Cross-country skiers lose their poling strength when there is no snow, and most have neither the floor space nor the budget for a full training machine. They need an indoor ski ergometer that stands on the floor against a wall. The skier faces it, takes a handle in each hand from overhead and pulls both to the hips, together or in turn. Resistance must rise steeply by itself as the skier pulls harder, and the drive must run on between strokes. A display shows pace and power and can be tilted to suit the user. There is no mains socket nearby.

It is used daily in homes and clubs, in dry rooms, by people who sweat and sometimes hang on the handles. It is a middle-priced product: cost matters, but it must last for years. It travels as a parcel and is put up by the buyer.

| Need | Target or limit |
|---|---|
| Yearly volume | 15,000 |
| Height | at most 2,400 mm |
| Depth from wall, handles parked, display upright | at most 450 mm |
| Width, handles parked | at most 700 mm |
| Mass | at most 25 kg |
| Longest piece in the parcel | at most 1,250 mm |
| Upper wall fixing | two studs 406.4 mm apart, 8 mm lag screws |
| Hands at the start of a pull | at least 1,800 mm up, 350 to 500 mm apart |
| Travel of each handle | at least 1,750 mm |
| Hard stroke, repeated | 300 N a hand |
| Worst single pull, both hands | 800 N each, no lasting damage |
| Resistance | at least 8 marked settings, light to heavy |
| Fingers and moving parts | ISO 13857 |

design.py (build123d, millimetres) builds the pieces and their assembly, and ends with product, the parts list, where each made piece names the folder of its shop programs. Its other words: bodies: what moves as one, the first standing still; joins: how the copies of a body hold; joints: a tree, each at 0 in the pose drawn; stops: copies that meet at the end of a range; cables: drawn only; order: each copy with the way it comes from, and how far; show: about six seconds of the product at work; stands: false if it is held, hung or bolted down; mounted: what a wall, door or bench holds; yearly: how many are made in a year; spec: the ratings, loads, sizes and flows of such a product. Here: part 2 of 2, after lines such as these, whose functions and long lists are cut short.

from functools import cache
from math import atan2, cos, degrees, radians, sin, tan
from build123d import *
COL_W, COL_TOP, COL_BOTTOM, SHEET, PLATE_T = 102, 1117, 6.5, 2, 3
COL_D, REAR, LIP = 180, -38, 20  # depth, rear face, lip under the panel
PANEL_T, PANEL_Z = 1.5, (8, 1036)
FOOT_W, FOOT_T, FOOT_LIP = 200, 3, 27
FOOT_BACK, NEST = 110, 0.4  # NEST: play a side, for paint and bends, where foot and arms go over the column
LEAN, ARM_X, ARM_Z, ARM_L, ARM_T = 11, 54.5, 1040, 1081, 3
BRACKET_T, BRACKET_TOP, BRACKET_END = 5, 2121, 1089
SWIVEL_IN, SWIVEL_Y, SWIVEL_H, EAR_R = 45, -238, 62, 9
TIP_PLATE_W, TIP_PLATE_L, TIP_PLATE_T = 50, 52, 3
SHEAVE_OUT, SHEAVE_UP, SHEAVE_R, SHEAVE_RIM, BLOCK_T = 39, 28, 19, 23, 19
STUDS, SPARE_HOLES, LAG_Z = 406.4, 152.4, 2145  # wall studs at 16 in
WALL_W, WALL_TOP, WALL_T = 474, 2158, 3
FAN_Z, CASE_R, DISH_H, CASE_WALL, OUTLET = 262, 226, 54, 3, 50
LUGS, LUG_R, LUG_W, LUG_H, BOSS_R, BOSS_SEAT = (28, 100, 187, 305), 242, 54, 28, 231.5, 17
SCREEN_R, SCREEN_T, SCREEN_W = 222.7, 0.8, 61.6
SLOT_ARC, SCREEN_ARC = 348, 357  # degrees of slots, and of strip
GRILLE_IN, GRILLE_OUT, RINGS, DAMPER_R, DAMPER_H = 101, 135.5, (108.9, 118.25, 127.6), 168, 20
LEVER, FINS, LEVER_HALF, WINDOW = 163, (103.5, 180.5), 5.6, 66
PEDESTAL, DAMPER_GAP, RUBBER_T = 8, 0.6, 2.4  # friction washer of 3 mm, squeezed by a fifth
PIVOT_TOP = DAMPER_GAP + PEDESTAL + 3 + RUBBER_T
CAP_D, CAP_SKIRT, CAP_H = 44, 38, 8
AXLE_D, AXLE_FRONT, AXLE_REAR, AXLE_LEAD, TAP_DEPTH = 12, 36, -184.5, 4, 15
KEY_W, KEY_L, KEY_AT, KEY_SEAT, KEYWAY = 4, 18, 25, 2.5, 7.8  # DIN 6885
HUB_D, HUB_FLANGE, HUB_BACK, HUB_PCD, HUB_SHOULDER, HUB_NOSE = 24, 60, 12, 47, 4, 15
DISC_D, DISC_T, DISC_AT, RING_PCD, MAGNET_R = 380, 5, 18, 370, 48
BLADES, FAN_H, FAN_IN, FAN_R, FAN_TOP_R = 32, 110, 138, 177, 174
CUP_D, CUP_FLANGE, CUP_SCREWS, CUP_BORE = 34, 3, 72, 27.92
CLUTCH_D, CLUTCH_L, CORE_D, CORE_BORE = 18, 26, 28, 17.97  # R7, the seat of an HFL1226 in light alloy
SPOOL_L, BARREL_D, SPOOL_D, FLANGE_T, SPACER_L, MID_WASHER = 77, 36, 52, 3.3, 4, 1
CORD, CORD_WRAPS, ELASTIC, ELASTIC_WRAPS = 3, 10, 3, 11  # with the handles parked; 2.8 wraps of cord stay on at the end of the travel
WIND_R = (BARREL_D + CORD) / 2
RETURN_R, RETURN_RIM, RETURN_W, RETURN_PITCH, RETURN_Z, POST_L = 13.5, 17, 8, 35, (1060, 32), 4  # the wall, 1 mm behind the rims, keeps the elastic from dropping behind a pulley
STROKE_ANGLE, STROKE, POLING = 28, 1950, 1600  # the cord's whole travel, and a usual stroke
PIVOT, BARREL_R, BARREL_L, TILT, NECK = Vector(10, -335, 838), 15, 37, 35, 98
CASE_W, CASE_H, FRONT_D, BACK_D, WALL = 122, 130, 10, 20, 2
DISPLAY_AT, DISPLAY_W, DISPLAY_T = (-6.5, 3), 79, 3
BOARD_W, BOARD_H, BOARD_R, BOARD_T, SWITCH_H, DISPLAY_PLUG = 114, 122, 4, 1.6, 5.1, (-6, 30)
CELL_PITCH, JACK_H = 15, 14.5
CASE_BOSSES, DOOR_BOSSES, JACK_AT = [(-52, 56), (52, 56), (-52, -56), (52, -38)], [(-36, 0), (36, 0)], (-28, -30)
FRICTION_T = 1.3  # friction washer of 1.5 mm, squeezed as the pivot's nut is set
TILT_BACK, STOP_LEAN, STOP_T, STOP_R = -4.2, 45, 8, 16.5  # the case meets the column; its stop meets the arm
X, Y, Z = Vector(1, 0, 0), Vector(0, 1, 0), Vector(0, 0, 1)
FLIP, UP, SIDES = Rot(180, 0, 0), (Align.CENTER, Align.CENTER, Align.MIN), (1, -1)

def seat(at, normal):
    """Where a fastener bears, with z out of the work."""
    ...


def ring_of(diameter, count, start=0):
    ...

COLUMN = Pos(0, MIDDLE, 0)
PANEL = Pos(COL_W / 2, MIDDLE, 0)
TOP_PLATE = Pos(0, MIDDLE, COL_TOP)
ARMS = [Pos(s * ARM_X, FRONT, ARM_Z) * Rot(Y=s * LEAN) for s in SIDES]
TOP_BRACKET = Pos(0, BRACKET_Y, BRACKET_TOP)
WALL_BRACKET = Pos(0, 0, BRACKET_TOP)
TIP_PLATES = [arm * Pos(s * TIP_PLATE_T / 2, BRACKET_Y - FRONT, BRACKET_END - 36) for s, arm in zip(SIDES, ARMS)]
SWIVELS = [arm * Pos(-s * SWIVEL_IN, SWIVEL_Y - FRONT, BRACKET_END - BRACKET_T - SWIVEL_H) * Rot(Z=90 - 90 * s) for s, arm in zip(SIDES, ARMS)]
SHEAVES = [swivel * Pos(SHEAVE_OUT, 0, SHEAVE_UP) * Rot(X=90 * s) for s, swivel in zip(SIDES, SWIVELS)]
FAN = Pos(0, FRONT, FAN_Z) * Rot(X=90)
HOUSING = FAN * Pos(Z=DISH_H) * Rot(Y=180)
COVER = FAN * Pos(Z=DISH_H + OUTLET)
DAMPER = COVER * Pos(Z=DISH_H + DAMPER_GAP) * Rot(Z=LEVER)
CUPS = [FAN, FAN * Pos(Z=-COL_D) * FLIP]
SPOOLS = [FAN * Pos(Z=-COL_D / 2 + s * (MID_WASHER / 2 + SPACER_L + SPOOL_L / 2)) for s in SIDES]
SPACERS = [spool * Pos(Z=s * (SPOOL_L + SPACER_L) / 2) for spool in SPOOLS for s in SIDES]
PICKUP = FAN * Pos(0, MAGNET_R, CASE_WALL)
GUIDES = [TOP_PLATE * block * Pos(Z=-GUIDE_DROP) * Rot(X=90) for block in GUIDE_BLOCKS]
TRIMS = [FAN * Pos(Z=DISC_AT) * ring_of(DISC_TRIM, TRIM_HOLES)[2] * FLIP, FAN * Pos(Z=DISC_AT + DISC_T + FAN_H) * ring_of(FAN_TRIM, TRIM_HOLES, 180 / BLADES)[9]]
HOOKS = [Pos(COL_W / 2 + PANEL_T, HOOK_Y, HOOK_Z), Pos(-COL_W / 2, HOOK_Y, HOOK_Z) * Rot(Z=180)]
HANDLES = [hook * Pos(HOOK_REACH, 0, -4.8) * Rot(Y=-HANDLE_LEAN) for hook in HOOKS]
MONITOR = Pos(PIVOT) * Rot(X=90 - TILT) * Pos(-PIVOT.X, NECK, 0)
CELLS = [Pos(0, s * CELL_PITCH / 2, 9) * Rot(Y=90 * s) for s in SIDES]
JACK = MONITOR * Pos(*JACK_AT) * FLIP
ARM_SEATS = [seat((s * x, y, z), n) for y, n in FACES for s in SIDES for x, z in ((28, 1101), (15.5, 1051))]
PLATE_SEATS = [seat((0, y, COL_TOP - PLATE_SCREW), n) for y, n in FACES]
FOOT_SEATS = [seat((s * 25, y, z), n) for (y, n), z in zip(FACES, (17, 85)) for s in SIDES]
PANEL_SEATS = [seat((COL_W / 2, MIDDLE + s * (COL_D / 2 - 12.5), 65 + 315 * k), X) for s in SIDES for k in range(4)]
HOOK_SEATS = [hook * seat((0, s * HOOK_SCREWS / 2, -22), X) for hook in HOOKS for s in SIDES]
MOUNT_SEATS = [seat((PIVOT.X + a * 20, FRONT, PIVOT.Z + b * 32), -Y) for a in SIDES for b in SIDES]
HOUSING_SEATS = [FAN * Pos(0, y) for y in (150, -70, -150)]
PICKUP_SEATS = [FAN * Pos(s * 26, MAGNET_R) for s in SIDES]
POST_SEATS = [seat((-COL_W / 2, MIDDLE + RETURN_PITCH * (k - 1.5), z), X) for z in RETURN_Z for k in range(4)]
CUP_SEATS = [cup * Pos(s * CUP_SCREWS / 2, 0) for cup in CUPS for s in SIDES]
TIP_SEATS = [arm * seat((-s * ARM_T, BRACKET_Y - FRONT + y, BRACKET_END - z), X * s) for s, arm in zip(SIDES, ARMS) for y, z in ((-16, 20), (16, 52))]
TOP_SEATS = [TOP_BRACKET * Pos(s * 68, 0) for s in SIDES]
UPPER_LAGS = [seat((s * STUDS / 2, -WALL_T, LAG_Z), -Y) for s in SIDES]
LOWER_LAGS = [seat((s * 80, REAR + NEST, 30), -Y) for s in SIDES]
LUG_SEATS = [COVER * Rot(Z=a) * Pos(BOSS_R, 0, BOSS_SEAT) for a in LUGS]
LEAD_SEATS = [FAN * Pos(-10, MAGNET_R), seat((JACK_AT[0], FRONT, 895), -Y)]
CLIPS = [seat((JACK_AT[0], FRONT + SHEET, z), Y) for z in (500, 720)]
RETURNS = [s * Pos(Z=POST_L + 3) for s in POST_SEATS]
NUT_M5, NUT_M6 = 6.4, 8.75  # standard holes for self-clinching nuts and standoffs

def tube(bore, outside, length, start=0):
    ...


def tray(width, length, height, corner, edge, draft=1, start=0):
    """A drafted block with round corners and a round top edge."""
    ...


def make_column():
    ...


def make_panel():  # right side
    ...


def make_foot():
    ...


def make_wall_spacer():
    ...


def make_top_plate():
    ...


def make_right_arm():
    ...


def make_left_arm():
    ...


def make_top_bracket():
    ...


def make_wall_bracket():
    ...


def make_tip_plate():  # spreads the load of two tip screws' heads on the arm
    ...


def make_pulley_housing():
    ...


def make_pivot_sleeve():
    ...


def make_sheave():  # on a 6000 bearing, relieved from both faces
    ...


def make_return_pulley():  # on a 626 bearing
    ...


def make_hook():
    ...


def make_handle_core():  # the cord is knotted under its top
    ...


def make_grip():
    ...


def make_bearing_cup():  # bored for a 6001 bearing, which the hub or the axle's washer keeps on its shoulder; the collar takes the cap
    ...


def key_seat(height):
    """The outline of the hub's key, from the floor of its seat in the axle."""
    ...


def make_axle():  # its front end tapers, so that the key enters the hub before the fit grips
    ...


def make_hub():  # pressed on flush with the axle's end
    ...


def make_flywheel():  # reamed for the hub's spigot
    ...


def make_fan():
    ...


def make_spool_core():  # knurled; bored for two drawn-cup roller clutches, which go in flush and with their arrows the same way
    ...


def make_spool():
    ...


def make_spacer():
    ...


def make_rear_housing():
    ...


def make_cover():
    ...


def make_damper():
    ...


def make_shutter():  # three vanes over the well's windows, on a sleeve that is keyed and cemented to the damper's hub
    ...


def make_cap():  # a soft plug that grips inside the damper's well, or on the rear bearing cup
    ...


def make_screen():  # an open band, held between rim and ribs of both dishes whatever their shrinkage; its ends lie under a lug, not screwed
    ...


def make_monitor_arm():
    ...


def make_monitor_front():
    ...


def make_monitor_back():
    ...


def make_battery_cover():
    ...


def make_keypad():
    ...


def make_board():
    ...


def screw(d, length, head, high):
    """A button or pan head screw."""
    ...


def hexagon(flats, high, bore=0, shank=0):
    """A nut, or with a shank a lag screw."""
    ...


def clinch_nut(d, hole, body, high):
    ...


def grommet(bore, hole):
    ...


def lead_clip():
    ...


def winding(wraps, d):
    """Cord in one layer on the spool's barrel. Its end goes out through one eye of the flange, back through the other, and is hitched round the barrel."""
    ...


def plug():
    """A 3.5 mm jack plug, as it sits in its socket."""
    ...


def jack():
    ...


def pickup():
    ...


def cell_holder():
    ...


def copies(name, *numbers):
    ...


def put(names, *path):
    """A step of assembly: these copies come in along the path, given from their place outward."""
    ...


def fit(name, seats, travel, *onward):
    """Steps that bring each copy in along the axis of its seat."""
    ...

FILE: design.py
def cable(d, finish, *points):
    """A cord through (body, point) pairs: straight along its long runs, turning at the short ones."""
    at = [Vector(p) for _, p in points]
    ways = [(b - a).normalized() for a, b in zip([at[0], *at], [*at[1:], at[-1]])]
    return {"d": d, "finish": finish, "through": [[body, p, way] for (body, _), p, way in zip(points, at, ways)]}


def point(place, x=0, y=0, z=0):
    return (place * Pos(x, y, z)).position

def hinge(name, on, moves, place, **more):
    return {"name": name, "type": "hinge", "on": on, "moves": moves, "at": place.position, "axis": place.z_axis.direction, **more}


HANDS, CORD_END = ("right", "left"), SPOOL_L / 2 - 3.5
CORD_OFF, ELASTIC_OFF = CORD_END - CORD * (CORD_WRAPS - 0.5), ELASTIC * (ELASTIC_WRAPS - 0.5) - CORD_END
NUT5_SEATS = [(s, SHEET) for s in PANEL_SEATS + HOOK_SEATS[2:] + MOUNT_SEATS + PICKUP_SEATS + CUP_SEATS]

# In use the pulleys face the skier; a handle swings out from its hook about its pulley, then runs along its cord
PULL = Vector(0, -sin(radians(STROKE_ANGLE)), -cos(radians(STROKE_ANGLE)))
EXITS = [point(swivel * Rot(Z=-90 * s), SHEAVE_OUT + SHEAVE_R, 0, SHEAVE_UP) for s, swivel in zip(SIDES, SWIVELS)]
PARKED = [handle.position - at for handle, at in zip(HANDLES, EXITS)]
SWING, TOP_STOP, UNHOOK = PARKED[0].get_angle(PULL), 24 - PARKED[0].length, 20
SPIN = degrees(1 / WIND_R)  # degrees of spool, and of the fan it drives, for each mm of cord
# The elastic's way: each return pulley, and the angles at which it lies on it
REEVING = [(1, (0, 90, 180)), (5, (180, 270, 360)), (2, (180, 90, 0)), (6, (180, 270)), (7, (270, 360)), (3, (180, 90, 0)), (8, (180, 270, 360)), (4, (0, 90, 180))]


def drive_cord(k):
    hand, s = HANDS[k], SIDES[k]
    guide = [point(GUIDES[k] * Rot(Z=-s * a), -s * SHEAVE_R) for a in (0, 15)]
    over = [point(SWIVELS[k], SHEAVE_OUT - SHEAVE_R * cos(radians(a)), 0, SHEAVE_UP + SHEAVE_R * sin(radians(a))) for a in range(0, 181, 45)]
    return cable(CORD, "white plastic", (f"{hand} spool", point(SPOOLS[k], WIND_R, 0, CORD_OFF)), ("frame", point(SPOOLS[k], WIND_R, 30, CORD_OFF)), *[("frame", p) for p in guide],
                 *[(f"{hand} swivel", p) for p in over], (f"{hand} handle", point(HANDLES[k], z=1)), (f"{hand} handle", point(HANDLES[k], z=-4)))


def elastic():  # one length from spool to spool; it is stretched by 23% at the top stop, 83% in a usual stroke and 100% at most
    way = [("frame", RETURNS[n - 1].position + Y.rotate(Axis.X, a) * RETURN_R) for n, angles in REEVING for a in angles]
    ends = [[(f"{hand} spool", point(spool, -WIND_R, 0, ELASTIC_OFF)), ("frame", point(spool, -WIND_R, 30, ELASTIC_OFF))] for hand, spool in zip(HANDS, SPOOLS)]
    return cable(ELASTIC, "#108070 plastic", *ends[0], *way, *ends[1][::-1])


def lead(s):
    """One core of the pickup's lead, up the column and, with a loop for the tilt, to its plug behind the monitor."""
    low, high = LEAD_SEATS
    inside = [point(low, z=3), point(low, z=-5), point(low, -8, 8, -9), point(low, -18, 30, -9), *[point(clip, z=7) for clip in CLIPS], point(high, z=-9) - Z * 12, point(high, z=-6), point(high, z=8)]
    slack = [high.position + step for step in ((13, -16, -4), (58, -18, -10), (72, -26, -22), (56, -33, -32), (14, -32, -34))]
    case = [point(JACK, 0.8 * s, 0, JACK_H + z) for z in (28, 20)]
    return cable(1.4, "black rubber", *[("frame", p + (X + Z) * 0.8 * s) for p in inside + slack], *[("monitor", p) for p in case])


def display_tail():
    x, y = DISPLAY_PLUG
    return cable(1, "#c08030 plastic", *[("monitor", point(MONITOR, x, y - run, BOARD_T + z)) for run, z in ((0, 1), (8, 1.4), (12, 3.6))])


def stroke(slide, fan):
    """Both handles at this place on their cords, and the fan after so many mm of run. Where the two change alike the clutches are locked; else they overrun."""
    move = {"fan": fan * SPIN}
    for k, (n, angles) in enumerate(REEVING):  # the elastic stands still at its middle
        move[f"return {n}"] = degrees(slide / RETURN_R) * (k - 3.5) / 4 * (angles[1] - angles[0]) / 90
    for s, hand in zip(SIDES, HANDS):
        move |= {f"{hand} pull.slide": slide, f"{hand} freewheel": (slide - fan) * SPIN, **{f"{hand} {wheel}": -s * degrees(slide / SHEAVE_R) for wheel in ("sheave", "guide")}}
    return move


if __name__ == "__main__":
    m5x10, m6x12, m6x16, tapping = screw(5, 10, 9.5, 2.75), screw(6, 12, 10.5, 3.3), screw(6, 16, 10.5, 3.3), screw(2.9, 9.5, 5.5, 2.4)
    clinch5, clinch6, locknut, locknut5 = clinch_nut(5, NUT_M5, 8.7, 2), clinch_nut(6, NUT_M6, 11, 4), hexagon(10, 7, 6), hexagon(8, 6.2, 5)
    behind = lambda t: Pos(Z=-t) * FLIP
    back, pivot, housing, fan_ring = MONITOR * FLIP, Pos(PIVOT) * Rot(Y=-90), make_pulley_housing(), FAN * Pos(Z=DISC_AT + DISC_T)
    assembly = Compound(children=[
        COLUMN * make_column(),  # Column-1
        PANEL * make_panel(),  # Panel-1
        COLUMN * make_foot(),  # Foot-1
        TOP_PLATE * make_top_plate(),  # Top plate-1
        ARMS[0] * make_right_arm(),  # Right arm-1
        ARMS[1] * make_left_arm(),  # Left arm-1
        TOP_BRACKET * make_top_bracket(),  # Top bracket-1
        WALL_BRACKET * make_wall_bracket(),  # Wall bracket-1
        *[s * behind(FOOT_T) * make_wall_spacer() for s in LOWER_LAGS],  # Wall spacer
        *[place * make_tip_plate() for place in TIP_PLATES],  # Tip plate
        *[place * housing for place in SWIVELS],  # Pulley housing
        *[place * make_pivot_sleeve() for place in SWIVELS],  # Pivot sleeve
        *[place * make_sheave() for place in SHEAVES + GUIDES],  # Sheave
        *[place * make_hook() for place in HOOKS],  # Hook
        *[place * make_handle_core() for place in HANDLES],  # Handle core
        *[place * make_grip() for place in HANDLES],  # Grip
        *[place * make_return_pulley() for place in RETURNS],  # Return pulley
        *[place * make_bearing_cup() for place in CUPS],  # Bearing cup
        FAN * make_axle(),  # Axle-1
        FAN * make_hub(),  # Hub-1
        FAN * Pos(Z=DISC_AT) * make_flywheel(),  # Flywheel-1
        fan_ring * make_fan(),  # Fan-1
        *[place * make_spool_core() for place in SPOOLS],  # Spool core
        *[place * make_spool() for place in SPOOLS],  # Spool
        *[place * make_spacer() for place in SPACERS],  # Spacer
        HOUSING * make_rear_housing(),  # Rear housing-1
        FAN * Pos(Z=DISH_H + OUTLET / 2) * Rot(Z=LUGS[-1] + 180 - SCREEN_ARC / 2) * make_screen(),  # Screen-1
        COVER * make_cover(),  # Cover-1
        DAMPER * make_damper(),  # Damper-1
        DAMPER * make_shutter(),  # Shutter-1
        *[place * make_cap() for place in (DAMPER * Pos(Z=DAMPER_H), CUPS[1] * Pos(Z=CUP_FLANGE + CAP_H))],  # Cap
        Pos(PIVOT) * make_monitor_arm(),  # Monitor arm-1
        MONITOR * make_monitor_front(),  # Monitor front-1
        MONITOR * make_monitor_back(),  # Monitor back-1
        back * Pos(Z=BACK_D) * make_battery_cover(),  # Battery cover-1
        MONITOR * make_keypad(),  # Keypad-1
        MONITOR * make_board(),  # Board-1
        MONITOR * Pos(*DISPLAY_AT, FRONT_D - WALL - DISPLAY_T) * tray(DISPLAY_W + 5, DISPLAY_W + 5, DISPLAY_T, 1, 0, 0),  # Display-1
        back * cell_holder(),  # Cell holder-1
        *[back * place * Pos(Z=-25.15) * tube(0, 14.3, 50.3) for place in CELLS],  # Cell
        PICKUP * pickup(),  # Pickup-1
        *[FAN * place * Pos(Z=DISC_AT - 3) * tube(0, 10, 3) for place in ring_of(2 * MAGNET_R, 3)],  # Magnet
        *[s * grommet(5, 9) for s in LEAD_SEATS],  # Grommet
        JACK * jack(),  # Jack socket-1
        JACK * plug(),  # Lead plug-1
        *[place * lead_clip() for place in CLIPS],  # Lead clip
        *[place * Pos(Z=-4) * tube(17.7, 28, 8) for place in CUPS],  # Axle bearing outer
        *[place * Pos(Z=-4) * tube(AXLE_D, 17.1, 8) for place in CUPS],  # Axle bearing inner
        *[place * Pos(Z=-4) * tube(15.7, 26, 8) for place in SHEAVES + GUIDES],  # Sheave bearing outer
        *[place * Pos(Z=-4) * tube(10, 15.1, 8) for place in SHEAVES + GUIDES],  # Sheave bearing inner
        *[place * end * Pos(Z=4) * tube(10.1, 13, 1.9) for place in SHEAVES + GUIDES for end in (Pos(), FLIP)],  # Sheave shim
        *[place * Pos(Z=-3) * tube(10.8, 19, 6) for place in RETURNS],  # Return bearing outer
        *[place * Pos(Z=-3) * tube(6, 10.2, 6) for place in RETURNS],  # Return bearing inner

        *[place * end * Pos(Z=SPOOL_L / 2 - CLUTCH_L) * tube(AXLE_D + 0.04, CLUTCH_D, CLUTCH_L) for place in SPOOLS for end in (Pos(), FLIP)],  # Clutch
        FAN * Pos(Z=-(COL_D + MID_WASHER) / 2) * tube(AXLE_D + 0.1, 18, MID_WASHER),  # Middle washer-1
        *[place * Pos(Z=CORD_END) * FLIP * winding(CORD_WRAPS, CORD) for place in SPOOLS],  # Wound cord
        *[place * Pos(Z=-CORD_END) * winding(ELASTIC_WRAPS, ELASTIC) for place in SPOOLS],  # Wound elastic
        FAN * key_seat(KEY_W),  # Hub key-1
        *[place * screw(5, 12, 9.5, 2.75) for place in TRIMS],  # Balance screw
        *[place * behind(t) * locknut5 for place, t in zip(TRIMS, (DISC_T, 3))],  # Balance nut
        *[fan_ring * place * m6x12 for place in ring_of(HUB_PCD, 4, 45)],  # Hub screw
        *[fan_ring * place * Pos(Z=3) * screw(4, 8, 7.6, 2.2) for place in ring_of(RING_PCD, 8, 180 / BLADES)],  # Fan screw
        FAN * behind(-AXLE_REAR) * tube(6.4, 16, 1.6),  # Axle washer-1
        FAN * behind(1.6 - AXLE_REAR) * m6x12,  # Axle screw-1
        *[s * behind(t) * clinch5 for s, t in NUT5_SEATS],  # Column nut M5
        *[s * behind(SHEET) * clinch6 for s in ARM_SEATS + FOOT_SEATS],  # Column nut M6
        *[s * behind(PANEL_T) * clinch5 for s in HOOK_SEATS[:2]],  # Panel nut
        *[s * behind(BRACKET_T) * hexagon(13, 9.2, 8) for s in TIP_SEATS],  # Tip nut

        *[s * Pos(Z=ARM_T + TIP_PLATE_T) * screw(8, 25, 14, 4.4) for s in TIP_SEATS],  # Tip screw
        *[s * tube(6, NUT_M6, POST_L) for s in POST_SEATS],  # Post
        *[s * Pos(Z=3) * screw(6, 10, 10, 6) for s in RETURNS],  # Post screw
        *[s * Pos(Z=NEST + ARM_T) * m6x12 for s in ARM_SEATS],  # Arm screw
        *[s * Pos(Z=NEST + FOOT_T) * m6x12 for s in FOOT_SEATS],  # Foot screw
        *[s * screw(5, 16, 9.5, 2.75) for s in PLATE_SEATS],  # Plate screw
        *[Plane(s.position, x_dir=Z, z_dir=s.z_axis.direction).location * behind(SHEET + 3.25) * locknut5 for s in PLATE_SEATS],  # Plate nut
        *[s * Pos(Z=PANEL_T) * m5x10 for s in PANEL_SEATS],  # Panel screw
        *[s * Pos(Z=3.28) * m5x10 for s in HOOK_SEATS],  # Hook screw
        *[s * Pos(Z=CUP_FLANGE) * m5x10 for s in CUP_SEATS],  # Cup screw
        *[s * Pos(Z=3) * m5x10 for s in MOUNT_SEATS],  # Mount screw
        *[s * Pos(Z=CASE_WALL + 3) * screw(5, 12, 9.5, 2.75) for s in PICKUP_SEATS],  # Pickup screw
        *[s * Pos(Z=CASE_WALL) * tube(6.4, 25, 1.5) for s in HOUSING_SEATS],  # Housing washer
        *[s * Pos(Z=CASE_WALL + 1.5) * m6x16 for s in HOUSING_SEATS],  # Housing screw
        *[s * behind(SHEET) * locknut for s in HOUSING_SEATS],  # Housing nut
        *[s * screw(4.8, 76, 9.1, 4) for s in LUG_SEATS],  # Cover screw
        DAMPER * Pos(Z=PEDESTAL + 3) * tube(10.5, 21, RUBBER_T),  # Damper friction washer-1
        COVER * Pos(Z=DISH_H + PIVOT_TOP) * tube(4.3, 22, 1.5),  # Damper washer-1
        COVER * Pos(Z=DISH_H + PIVOT_TOP + 1.5) * screw(4.2, 16, 8, 3.5),  # Damper screw-1
        *[s * Pos(Z=WALL_T) * m6x16 for s in TOP_SEATS],  # Top screw
        *[s * behind(BRACKET_T) * locknut for s in TOP_SEATS],  # Top nut
        *[place * Pos(Z=SWIVEL_H + BRACKET_T) * screw(6, 80, 10, 6) for place in SWIVELS],  # Swivel bolt
        *[place * behind(BRACKET_T) * locknut for place in SWIVELS],  # Swivel nut
        *[place * Pos(Z=BLOCK_T / 2) * (screw(10, BLOCK_T, 14, 3) - tube(0, 8, 14, -BLOCK_T)) for place in SHEAVES + GUIDES],  # Sheave nut
        *[place * behind(BLOCK_T / 2) * screw(8, 12, 14, 4.4) for place in SHEAVES + GUIDES],  # Sheave screw
        *[s * tube(8.4, 19, 1.6) for s in UPPER_LAGS + LOWER_LAGS],  # Lag washer
        *[s * Pos(Z=1.6) * hexagon(13, 5.5, 8, 55) for s in UPPER_LAGS],  # Upper lag screw
        *[s * Pos(Z=1.6) * hexagon(13, 5.5, 8, 90) for s in LOWER_LAGS],  # Lower lag screw
        pivot * Pos(Z=-FRICTION_T) * tube(6.5, 29, FRICTION_T),  # Pivot friction washer-1
        pivot * Pos(Z=BARREL_L) * tube(6.4, 25, 1.5),  # Pivot washer-1
        pivot * Pos(Z=BARREL_L + 1.5) * screw(6, 55, 10.5, 3.3),  # Pivot bolt-1
        pivot * behind(FRICTION_T + 3.5) * locknut,  # Pivot nut-1
        *[MONITOR * Pos(*at) * behind(2) * tapping for at in CASE_BOSSES],  # Case screw
        *[back * Pos(*at, BACK_D + WALL) * tapping for at in DOOR_BOSSES],  # Door screw
    ])

ALU, STEEL, NYLON, ACETAL, PAINT, BLACK = "aluminium 5052-H32", "mild steel S235", "PA6-GF30", "acetal (POM)", "#1f2021 paint", "#1c1c1d plastic"
MADE = {
    "Column": (ALU, PAINT), "Panel": (ALU, PAINT), "Top plate": (NYLON, BLACK), "Right arm": (ALU, PAINT), "Left arm": (ALU, PAINT),
    "Foot": (STEEL, PAINT), "Top bracket": ("structural steel S355", PAINT), "Wall bracket": (STEEL, PAINT), "Wall spacer": (NYLON, BLACK), "Tip plate": (STEEL, PAINT),
    "Pulley housing": (NYLON, BLACK), "Pivot sleeve": ("stainless steel 304", "stainless steel"), "Sheave": (ACETAL, BLACK), "Hook": (NYLON, BLACK),
    "Handle core": ("PP", BLACK), "Grip": ("TPE", "#c4e512 plastic"), "Return pulley": (ACETAL, "white plastic"), "Bearing cup": (NYLON, BLACK),
    "Axle": ("hardened shaft steel", "steel"), "Hub": ("free-cutting steel 11SMnPb30", "zinc steel"), "Flywheel": (STEEL, PAINT), "Fan": ("PP", BLACK),
    "Spool core": ("aluminium 6061-T6", "aluminium"), "Spool": (NYLON, BLACK), "Spacer": ("sintered bronze", "bronze"),
    "Rear housing": ("ABS", BLACK), "Screen": ("stainless steel 304", "stainless steel"), "Cover": ("ABS", BLACK), "Damper": ("ABS", BLACK), "Shutter": ("ABS", BLACK), "Cap": ("TPE", BLACK),
    "Monitor arm": (NYLON, BLACK), "Monitor front": ("ABS", BLACK), "Monitor back": ("ABS", BLACK), "Battery cover": ("ABS", BLACK),
    "Keypad": ("silicone", "#8c8d90 plastic"), "Board": ("FR4", "green plastic"),
}
STANDARD = {  # screws in the rotor, the posts and the sleeve nuts have a locking patch
    "ISO7380 M4x8": ["Fan screw"], "ISO7380 M5x10": ["Panel screw", "Hook screw", "Mount screw", "Cup screw"], "ISO7380 M5x12": ["Pickup screw", "Balance screw"], "ISO7380 M5x16": ["Plate screw"],
    "ISO7380 M6x12": ["Hub screw", "Axle screw", "Arm screw", "Foot screw"], "ISO7380 M6x16": ["Housing screw", "Top screw"], "ISO7380 M6x55": ["Pivot bolt"],
    "ISO4762 M6x80": ["Swivel bolt"], "ISO7380 M8x12": ["Sheave screw"], "ISO7380 M8x25": ["Tip screw"], "ISO4762 M6x10": ["Post screw"],
    "ISO7040 M5": ["Plate nut", "Balance nut"], "ISO7040 M6": ["Housing nut", "Top nut", "Swivel nut", "Pivot nut"], "ISO7040 M8": ["Tip nut"],
    "CLINCH M5": ["Column nut M5", "Panel nut"], "CLINCH M6": ["Column nut M6"], "STANDOFF M6x4": ["Post"],
    "TAPPING 2.9x9.5": ["Case screw", "Door screw"], "TAPPING 4.2x16": ["Damper screw"], "TAPPING 4.8x76": ["Cover screw"],
    "BEARING 6001": ["Axle bearing outer", "Axle bearing inner"], "BEARING 6000": ["Sheave bearing outer", "Sheave bearing inner"], "BEARING 626": ["Return bearing outer", "Return bearing inner"],
    "MAGNET 10x3": ["Magnet"], "CELL AA": ["Cell"],
}
UNITS = {
    "Clutch": ("drawn-cup roller clutch with bearings HFL1226, 12 x 18 x 26, 12 N m", "steel", "steel"),
    "Display": ("graphic LCD module 128 x 128, SPI, 3 V, with backlight and flat cable", "glass", "#8a8b8b plastic"),
    "Cell holder": ("cell holder 2 x AA with solder pins, Keystone 2462, on foam tape", "PP", BLACK), "Pickup": ("pickup coil 200 ohm with a two-core lead", "PA6", BLACK),
    "Jack socket": ("3.5 mm mono jack socket, upright, PJ398SM", "PA6", BLACK), "Lead plug": ("3.5 mm mono jack plug, moulded on the pickup's lead", "PVC", BLACK),
    "Wound cord": ("braided UHMWPE cord 3 mm, 4.5 m", "rope", "white plastic"), "Wound elastic": ("half of one elastic cord 3.5 mm x 7 m, 130% stretch, 3 mm as wound", "rubber", "#108070 plastic"),
    "Grommet": ("split grommet 5 x 9 x 2", "rubber", "black rubber"), "Pivot friction washer": ("rubber washer 6.5 x 29 x 1.5", "rubber", "black rubber"),
    "Lead clip": ("self-adhesive cable clip 14 x 14", "PA6", BLACK),
    "Hub key": ("parallel key DIN 6885 A 4 x 4 x 18", "steel", "steel"), "Sheave nut": ("sleeve nut M8, shank 10 x 19", "stainless steel 303", "stainless steel"),
    "Damper friction washer": ("rubber washer 10.5 x 21 x 3, 40 Shore A", "rubber", "black rubber"),
    **{name: (what, "steel", "zinc steel") for name, what in {
        "Sheave shim": "spacer ring 10 x 13 x 1.9", "Middle washer": "shim DIN 988 12 x 18 x 1", "Axle washer": "washer 6.4 x 16 x 1.6", "Housing washer": "penny washer 6.4 x 25 x 1.5",
        "Pivot washer": "penny washer 6.4 x 25 x 1.5", "Damper washer": "penny washer 4.3 x 22 x 1.5", "Lag washer": "washer 5/16 in, 8.4 x 19 x 1.6",
        "Upper lag screw": "hexagon lag screw 8 x 55", "Lower lag screw": "hexagon lag screw 8 x 90"}.items()},
}
pieces = {name: {"folder": name.lower().replace(" ", "_"), "material": material, "finish": finish} for name, (material, finish) in MADE.items()}
pieces |= {name: {"bought": size} | ({"finish": "stainless steel"} if size.startswith(("ISO7380", "ISO4762")) else {}) for size, names in STANDARD.items() for name in names}
pieces |= {name: {"bought": what, "material": material, "finish": finish} for name, (what, material, finish) in UNITS.items()}
pieces["Sheave nut"]["threads"] = [{"male": False, "d": 8, "pitch": 1.25, "from": [0, 0, -BLOCK_T], "to": [0, 0, 14 - BLOCK_T]}]

bodies = {
    "frame": [],
    "rotor": ["Axle-1", "Hub-1", "Hub key-1", "Flywheel-1", "Fan-1", "Axle washer-1", "Axle screw-1", "Middle washer-1", *copies("Hub screw", 1, 2, 3, 4), *copies("Fan screw", *range(1, 9)),
              *copies("Magnet", 1, 2, 3), *copies("Balance screw", 1, 2), *copies("Balance nut", 1, 2), *copies("Axle bearing inner", 1, 2), *copies("Spacer", 1, 2, 3, 4)],  # spacers and middle washer lie loose on the axle
    "damper": ["Damper-1", "Shutter-1", "Cap-1"],
    "monitor": ["Monitor front-1", "Monitor back-1", "Battery cover-1", "Keypad-1", "Board-1", "Display-1", "Cell holder-1", "Jack socket-1", "Lead plug-1", *copies("Cell", 1, 2), *copies("Case screw", 1, 2, 3, 4), *copies("Door screw", 1, 2)],
    **{f"return {n}": [f"Return pulley-{n}", f"Return bearing outer-{n}"] for n in range(1, 9)},
}
joints = [
    hinge("fan", "frame", "rotor", FAN),
    hinge("damper", "frame", "damper", DAMPER, range=[FINS[0] + LEVER_HALF - LEVER, FINS[1] - LEVER_HALF - LEVER], holds_by=["Damper friction washer-1", "Damper-1"]),
    hinge("tilt", "frame", "monitor", seat(PIVOT, X), range=[TILT_BACK, TILT + STOP_LEAN], holds_by=["Pivot friction washer-1", "Monitor back-1"]),
    *[hinge(f"return {n}", "frame", f"return {n}", place) for n, place in enumerate(RETURNS, 1)],
]
joins = [
    ["Hub-1", "Axle-1", "press"], ["Shutter-1", "Damper-1", "glue"], *[[f"Return pulley-{n}", f"Return bearing outer-{n}", "overmould"] for n in range(1, 9)],
    ["Cap-1", "Damper-1", "press"], ["Cap-2", "Bearing cup-2", "press"],
    *[[name, "Column-1", "snap"] for name in copies("Grommet", 1, 2)], ["Lead plug-1", "Jack socket-1", "snap"], *[[name, "Column-1", "glue"] for name in copies("Lead clip", 1, 2)],
    ["Display-1", "Monitor front-1", "glue"], ["Cell holder-1", "Board-1", "solder"], ["Jack socket-1", "Board-1", "solder"], *[[name, "Flywheel-1", "glue"] for name in copies("Magnet", 1, 2, 3)],
    *[[f"{name}-{n}", sheet, "press"] for name, count, sheet in (("Column nut M5", len(NUT5_SEATS), "Column-1"), ("Column nut M6", 12, "Column-1"), ("Post", 8, "Column-1"),
      ("Panel nut", 2, "Panel-1")) for n in range(1, count + 1)],
]
for k, hand in enumerate(HANDS):
    n, pair = k + 1, (2 * k + 1, 2 * k + 2)
    bodies |= {
        f"{hand} spool": [f"Spool-{n}", f"Spool core-{n}", f"Wound cord-{n}", f"Wound elastic-{n}", *copies("Clutch", *pair)],
        f"{hand} swivel": [f"Pulley housing-{n}", f"Sheave bearing inner-{n}", f"Sheave screw-{n}", f"Sheave nut-{n}", *copies("Sheave shim", *pair)],
        f"{hand} sheave": [f"Sheave-{n}", f"Sheave bearing outer-{n}"],
        f"{hand} guide": [f"Sheave-{n + 2}", f"Sheave bearing outer-{n + 2}"],
        f"{hand} handle": [f"Handle core-{n}", f"Grip-{n}"],
    }
    joints += [
        hinge(f"{hand} freewheel", "rotor", f"{hand} spool", SPOOLS[k]),  # free one way only: all four clutches lock as the cord is pulled, and drive the fan 1:1
        hinge(f"{hand} guide", "frame", f"{hand} guide", GUIDES[k]),
        hinge(f"{hand} swivel", "frame", f"{hand} swivel", SWIVELS[k], slack=True),
        hinge(f"{hand} sheave", f"{hand} swivel", f"{hand} sheave", SHEAVES[k]),
        # A handle hangs free on its cord, which turns sheaves and spool; the elastic holds it under its hook or against its pulley housing
        {"name": f"{hand} pull", "type": "turn-slide", "on": "frame", "moves": f"{hand} handle", "at": EXITS[k], "axis": PULL, "about": PARKED[k].cross(PULL).normalized(), "slack": True, "holds_by": "hand",
         "range": {"slide": [TOP_STOP, TOP_STOP + STROKE], "turn": [0, SWING]}, "after": {f"{hand} pull.slide": UNHOOK, f"{hand} pull.turn": SWING, f"{hand} swivel": -90 * SIDES[k]}},
    ]
    joins += [
        [f"Spool-{n}", f"Spool core-{n}", "overmould"], [f"Grip-{n}", f"Handle core-{n}", "overmould"], [f"Cell-{n}", "Cell holder-1", "snap"],
        [f"Wound cord-{n}", f"Spool-{n}", "linked"], [f"Wound elastic-{n}", f"Spool-{n}", "linked"], *[[name, f"Spool core-{n}", "press"] for name in copies("Clutch", *pair)],
        [f"Axle bearing outer-{n}", f"Bearing cup-{n}", "press"], *[[f"Sheave-{m}", f"Sheave bearing outer-{m}", "overmould"] for m in (n, n + 2)],
    ]

OUT, FACE = X * 150, MONITOR.z_axis.direction
order = [
    *[{"group": f"sheave {n}", "steps": [put(f"Sheave bearing outer-{n}, Sheave bearing inner-{n}", Z), put(f"Sheave-{n}", place.z_axis.direction * 15)]} for n, place in enumerate(SHEAVES + GUIDES, 1)],
    *[{"group": f"wheel {n}", "steps": [put(f"@sheave {n}", Z), *[put(f"Sheave shim-{2 * n - k}", place.z_axis.direction * 10 * s) for k, s in zip((1, 0), SIDES)]]} for n, place in enumerate(SHEAVES + GUIDES, 1)],
    *[{"group": f"return {n}", "steps": [put(f"Return bearing outer-{n}, Return bearing inner-{n}", Z), put(f"Return pulley-{n}", X * 15)]} for n in range(1, 9)],
    put("Column-1", Z),
    *fit("Column nut M5", [s for s, _ in NUT5_SEATS], -30, Z * 1200), *fit("Column nut M6", ARM_SEATS + FOOT_SEATS, -30, OUT), *fit("Post", POST_SEATS, -15),
    *[put(f"@return {n}", OUT) for n in range(1, 9)], *fit("Post screw", POST_SEATS, 150), *fit("Grommet", LEAD_SEATS, 10), *fit("Lead clip", CLIPS, 40, OUT),
    put("Foot-1", -Z * 120), *fit("Foot screw", FOOT_SEATS, 20), *fit("Bearing cup", CUPS, 15), *fit("Cup screw", CUP_SEATS, 20),
    *[put(f"Axle bearing outer-{n}, Axle bearing inner-{n}", cup.z_axis.direction * 20) for n, cup in enumerate(CUPS, 1)],
    put("Rear housing-1", -Y * 30), *fit("Housing washer", HOUSING_SEATS, 90), *fit("Housing screw", HOUSING_SEATS, 100), *fit("Housing nut", HOUSING_SEATS, -30, OUT),
    put("Pickup-1", -Y * 90), *fit("Pickup screw", PICKUP_SEATS, 100),
    # Spacers, spools and washer go on the axle one by one as it is fed through, not before it
    put("Spacer-1", Y * 40, OUT), put("Spacer-4", -Y * 40, OUT),
    *[step for n in (1, 2) for step in (
        {"group": f"spool {n}", "steps": [put(f"Spool core-{n}", Z), put(f"Spool-{n}", -Y * 80), put(f"Clutch-{2 * n - 1}", -Y * 30), put(f"Clutch-{2 * n}", Y * 30),
                                          {"put": [f"Wound cord-{n}", f"Wound elastic-{n}"], "in_place": "wound"}]},
        put(f"@spool {n}", Z * 60, Y * 30 * (3 - 2 * n), OUT))],
    put("Spacer-2, Spacer-3", OUT), put("Middle washer-1", OUT),
    # The finished rotor is balanced to G6.3 in two planes; the balancing machine says which holes of disc and fan take a screw and nut
    {"group": "rotor", "steps": [put("Axle-1", Z), put("Hub key-1", X * 10), put("Hub-1", -Y * 40), put("Flywheel-1", -Y * 30), *fit("Hub screw", [FAN] * 4, 30), *fit("Magnet", [FAN] * 3, -220),
                                 put("Fan-1", -Y * 30), *fit("Fan screw", [FAN] * 8, 130), *fit("Balance screw", TRIMS, 20), *fit("Balance nut", TRIMS, -15)]},
    put("@rotor", -Y * 280), put("Axle washer-1", Y * 20), put("Axle screw-1", Y * 25), put("Cap-2", Y * 15),
    put("Screen-1", -Y * 120), put("Cover-1", -Y * 80), *fit("Cover screw", LUG_SEATS, 130),
    {"group": "damper", "steps": [put("Damper-1", Z), put("Shutter-1", Y * 20)]},
    put("@damper", -Y * 70), put("Damper friction washer-1", -Y * 20), put("Damper washer-1", -Y * 20), put("Damper screw-1", -Y * 35), put("Cap-1", -Y * 20),
    {"group": "top plate", "steps": [put("Top plate-1", Z), *[step for n, guide in enumerate(GUIDES, 3) for step in (
        put(f"@wheel {n}", -Z * 50), put(f"Sheave nut-{n}", guide.z_axis.direction * 20), put(f"Sheave screw-{n}", guide.z_axis.direction * -15))], *fit("Plate nut", PLATE_SEATS, -9)]},
    put("@top plate", Z * 60), *fit("Plate screw", PLATE_SEATS, 15),
    put("Monitor arm-1", -Y * 20), *fit("Mount screw", MOUNT_SEATS, 150),
    {"group": "board", "steps": [put("Board-1", Z), put("Cell holder-1, Jack socket-1", -FACE * 20)]},
    {"group": "monitor", "steps": [put("Monitor front-1", Z), put("Display-1", -FACE * 20), put("Keypad-1", -FACE * 20), put("@board", -FACE * 20), put("Monitor back-1", -FACE * 40),
                                   *fit("Case screw", [MONITOR] * 4, -35), *fit("Cell", [MONITOR] * 2, -30), put("Battery cover-1", -FACE * 10), *fit("Door screw", [MONITOR] * 2, -15)]},
    put("Pivot friction washer-1", X * 60), put("@monitor", X * 40, -Y * 150), put("Pivot washer-1", -X * 40), put("Pivot bolt-1", -X * 90), put("Pivot nut-1", X * 60), put("Lead plug-1", -FACE * 21, -X * 80),
    put("Right arm-1", OUT), put("Left arm-1", -OUT),
    *[{"group": f"pulley {n}", "steps": [put(f"Pulley housing-{n}", Z), put(f"@wheel {n}", swivel.z_axis.direction * -60), put(f"Sheave nut-{n}", -Y * 30), put(f"Sheave screw-{n}", Y * 20),
                                         put(f"Pivot sleeve-{n}", swivel.z_axis.direction * 70)]} for n, swivel in enumerate(SWIVELS, 1)],
    {"group": "top", "steps": [put("Top bracket-1", Z), put("@pulley 1, @pulley 2", -Y * 40), *fit("Swivel bolt", SWIVELS, 90), *fit("Swivel nut", SWIVELS, -20)]},

    put("@top", Z * 120), *fit("Arm screw", ARM_SEATS, 20), *fit("Tip plate", TIP_SEATS[::2], 20), *fit("Tip screw", TIP_SEATS, 30), *fit("Tip nut", TIP_SEATS, -19, Y * 50),
    put("Wall bracket-1", Z * 20), *fit("Top screw", TOP_SEATS, 25), *fit("Top nut", TOP_SEATS, -20),
    # Cords and elastic are reeved and knotted here, before the panel closes the column
    {"group": "panel", "steps": [put("Panel-1", Z), *fit("Panel nut", HOOK_SEATS[:2], -10)]},
    put("@panel", X * 60), *fit("Panel screw", PANEL_SEATS, 60), put("Hook-1", X * 20), put("Hook-2", -X * 20), *fit("Hook screw", HOOK_SEATS, 70),
    *[step for n, s in enumerate(SIDES, 1) for step in (
        {"group": f"handle {n}", "steps": [put(f"Handle core-{n}", Z), {"put": [f"Grip-{n}"], "in_place": "poured"}]}, put(f"@handle {n}", -Z * 20, OUT * s))],
    *fit("Wall spacer", LOWER_LAGS, -20), *fit("Lag washer", UPPER_LAGS + LOWER_LAGS, 20), *fit("Upper lag screw", UPPER_LAGS, 70), *fit("Lower lag screw", LOWER_LAGS, 100),
]

product = {
    "name": "Wall-mounted ski ergometer",
    "yearly": 15000,
    "pieces": pieces,
    "bodies": bodies,
    "joins": joins,
    "joints": joints,
    "stops": [*[{"joint": "damper", "at": end, "between": ["Damper-1", "Cover-1"]} for end in joints[1]["range"]],
              *[{"joint": "tilt", "at": end, "between": ["Monitor back-1", other]} for end, other in zip(joints[2]["range"], ("Column-1", "Monitor arm-1"))]],
    "cables": [drive_cord(0), drive_cord(1), elastic(), lead(1), lead(-1), display_tail()],
    "order": order,
    "show": [
        {"move": {"damper": -40, **stroke(UNHOOK, UNHOOK)}, "light": True, "seconds": 0.6},
        {"move": {"right pull.turn": SWING, "left pull.turn": SWING, "right swivel": -90, "left swivel": 90}, "seconds": 0.8},
        *[{"move": stroke(TOP_STOP + POLING * (k % 2), 100 + POLING * k), "seconds": 1, "steady": True} for k in range(5)],
    ],
    "spec": {
        "size": [None, None, 2150], "grams": 21100, "volts": 3, "mates": [["Wall bracket-1", f"holes {STUDS}"]],
        "loads": [{"on": f"Sheave-{n}", "newtons": 1550, "way": (PULL - Z).normalized()} for n in (1, 2)],  # a pull of 800 N on each cord
        "flows": [{"of": "air", "bar": 0, "in": point(COVER * Rot(Z=sum(FINS) / 2), sum(RINGS[:2]) / 2, 0, DISH_H + 12), "out": point(FAN * Rot(Z=LUGS[-1] + 45), SCREEN_R - 5, 0, DISH_H + OUTLET / 2),
                   "open": {"damper": joints[1]["range"][0]}}],
    },
    "stands": False,
    "mounted": [*copies("Upper lag screw", 1, 2), *copies("Lower lag screw", 1, 2), *copies("Wall spacer", 1, 2), "Wall bracket-1"],
}
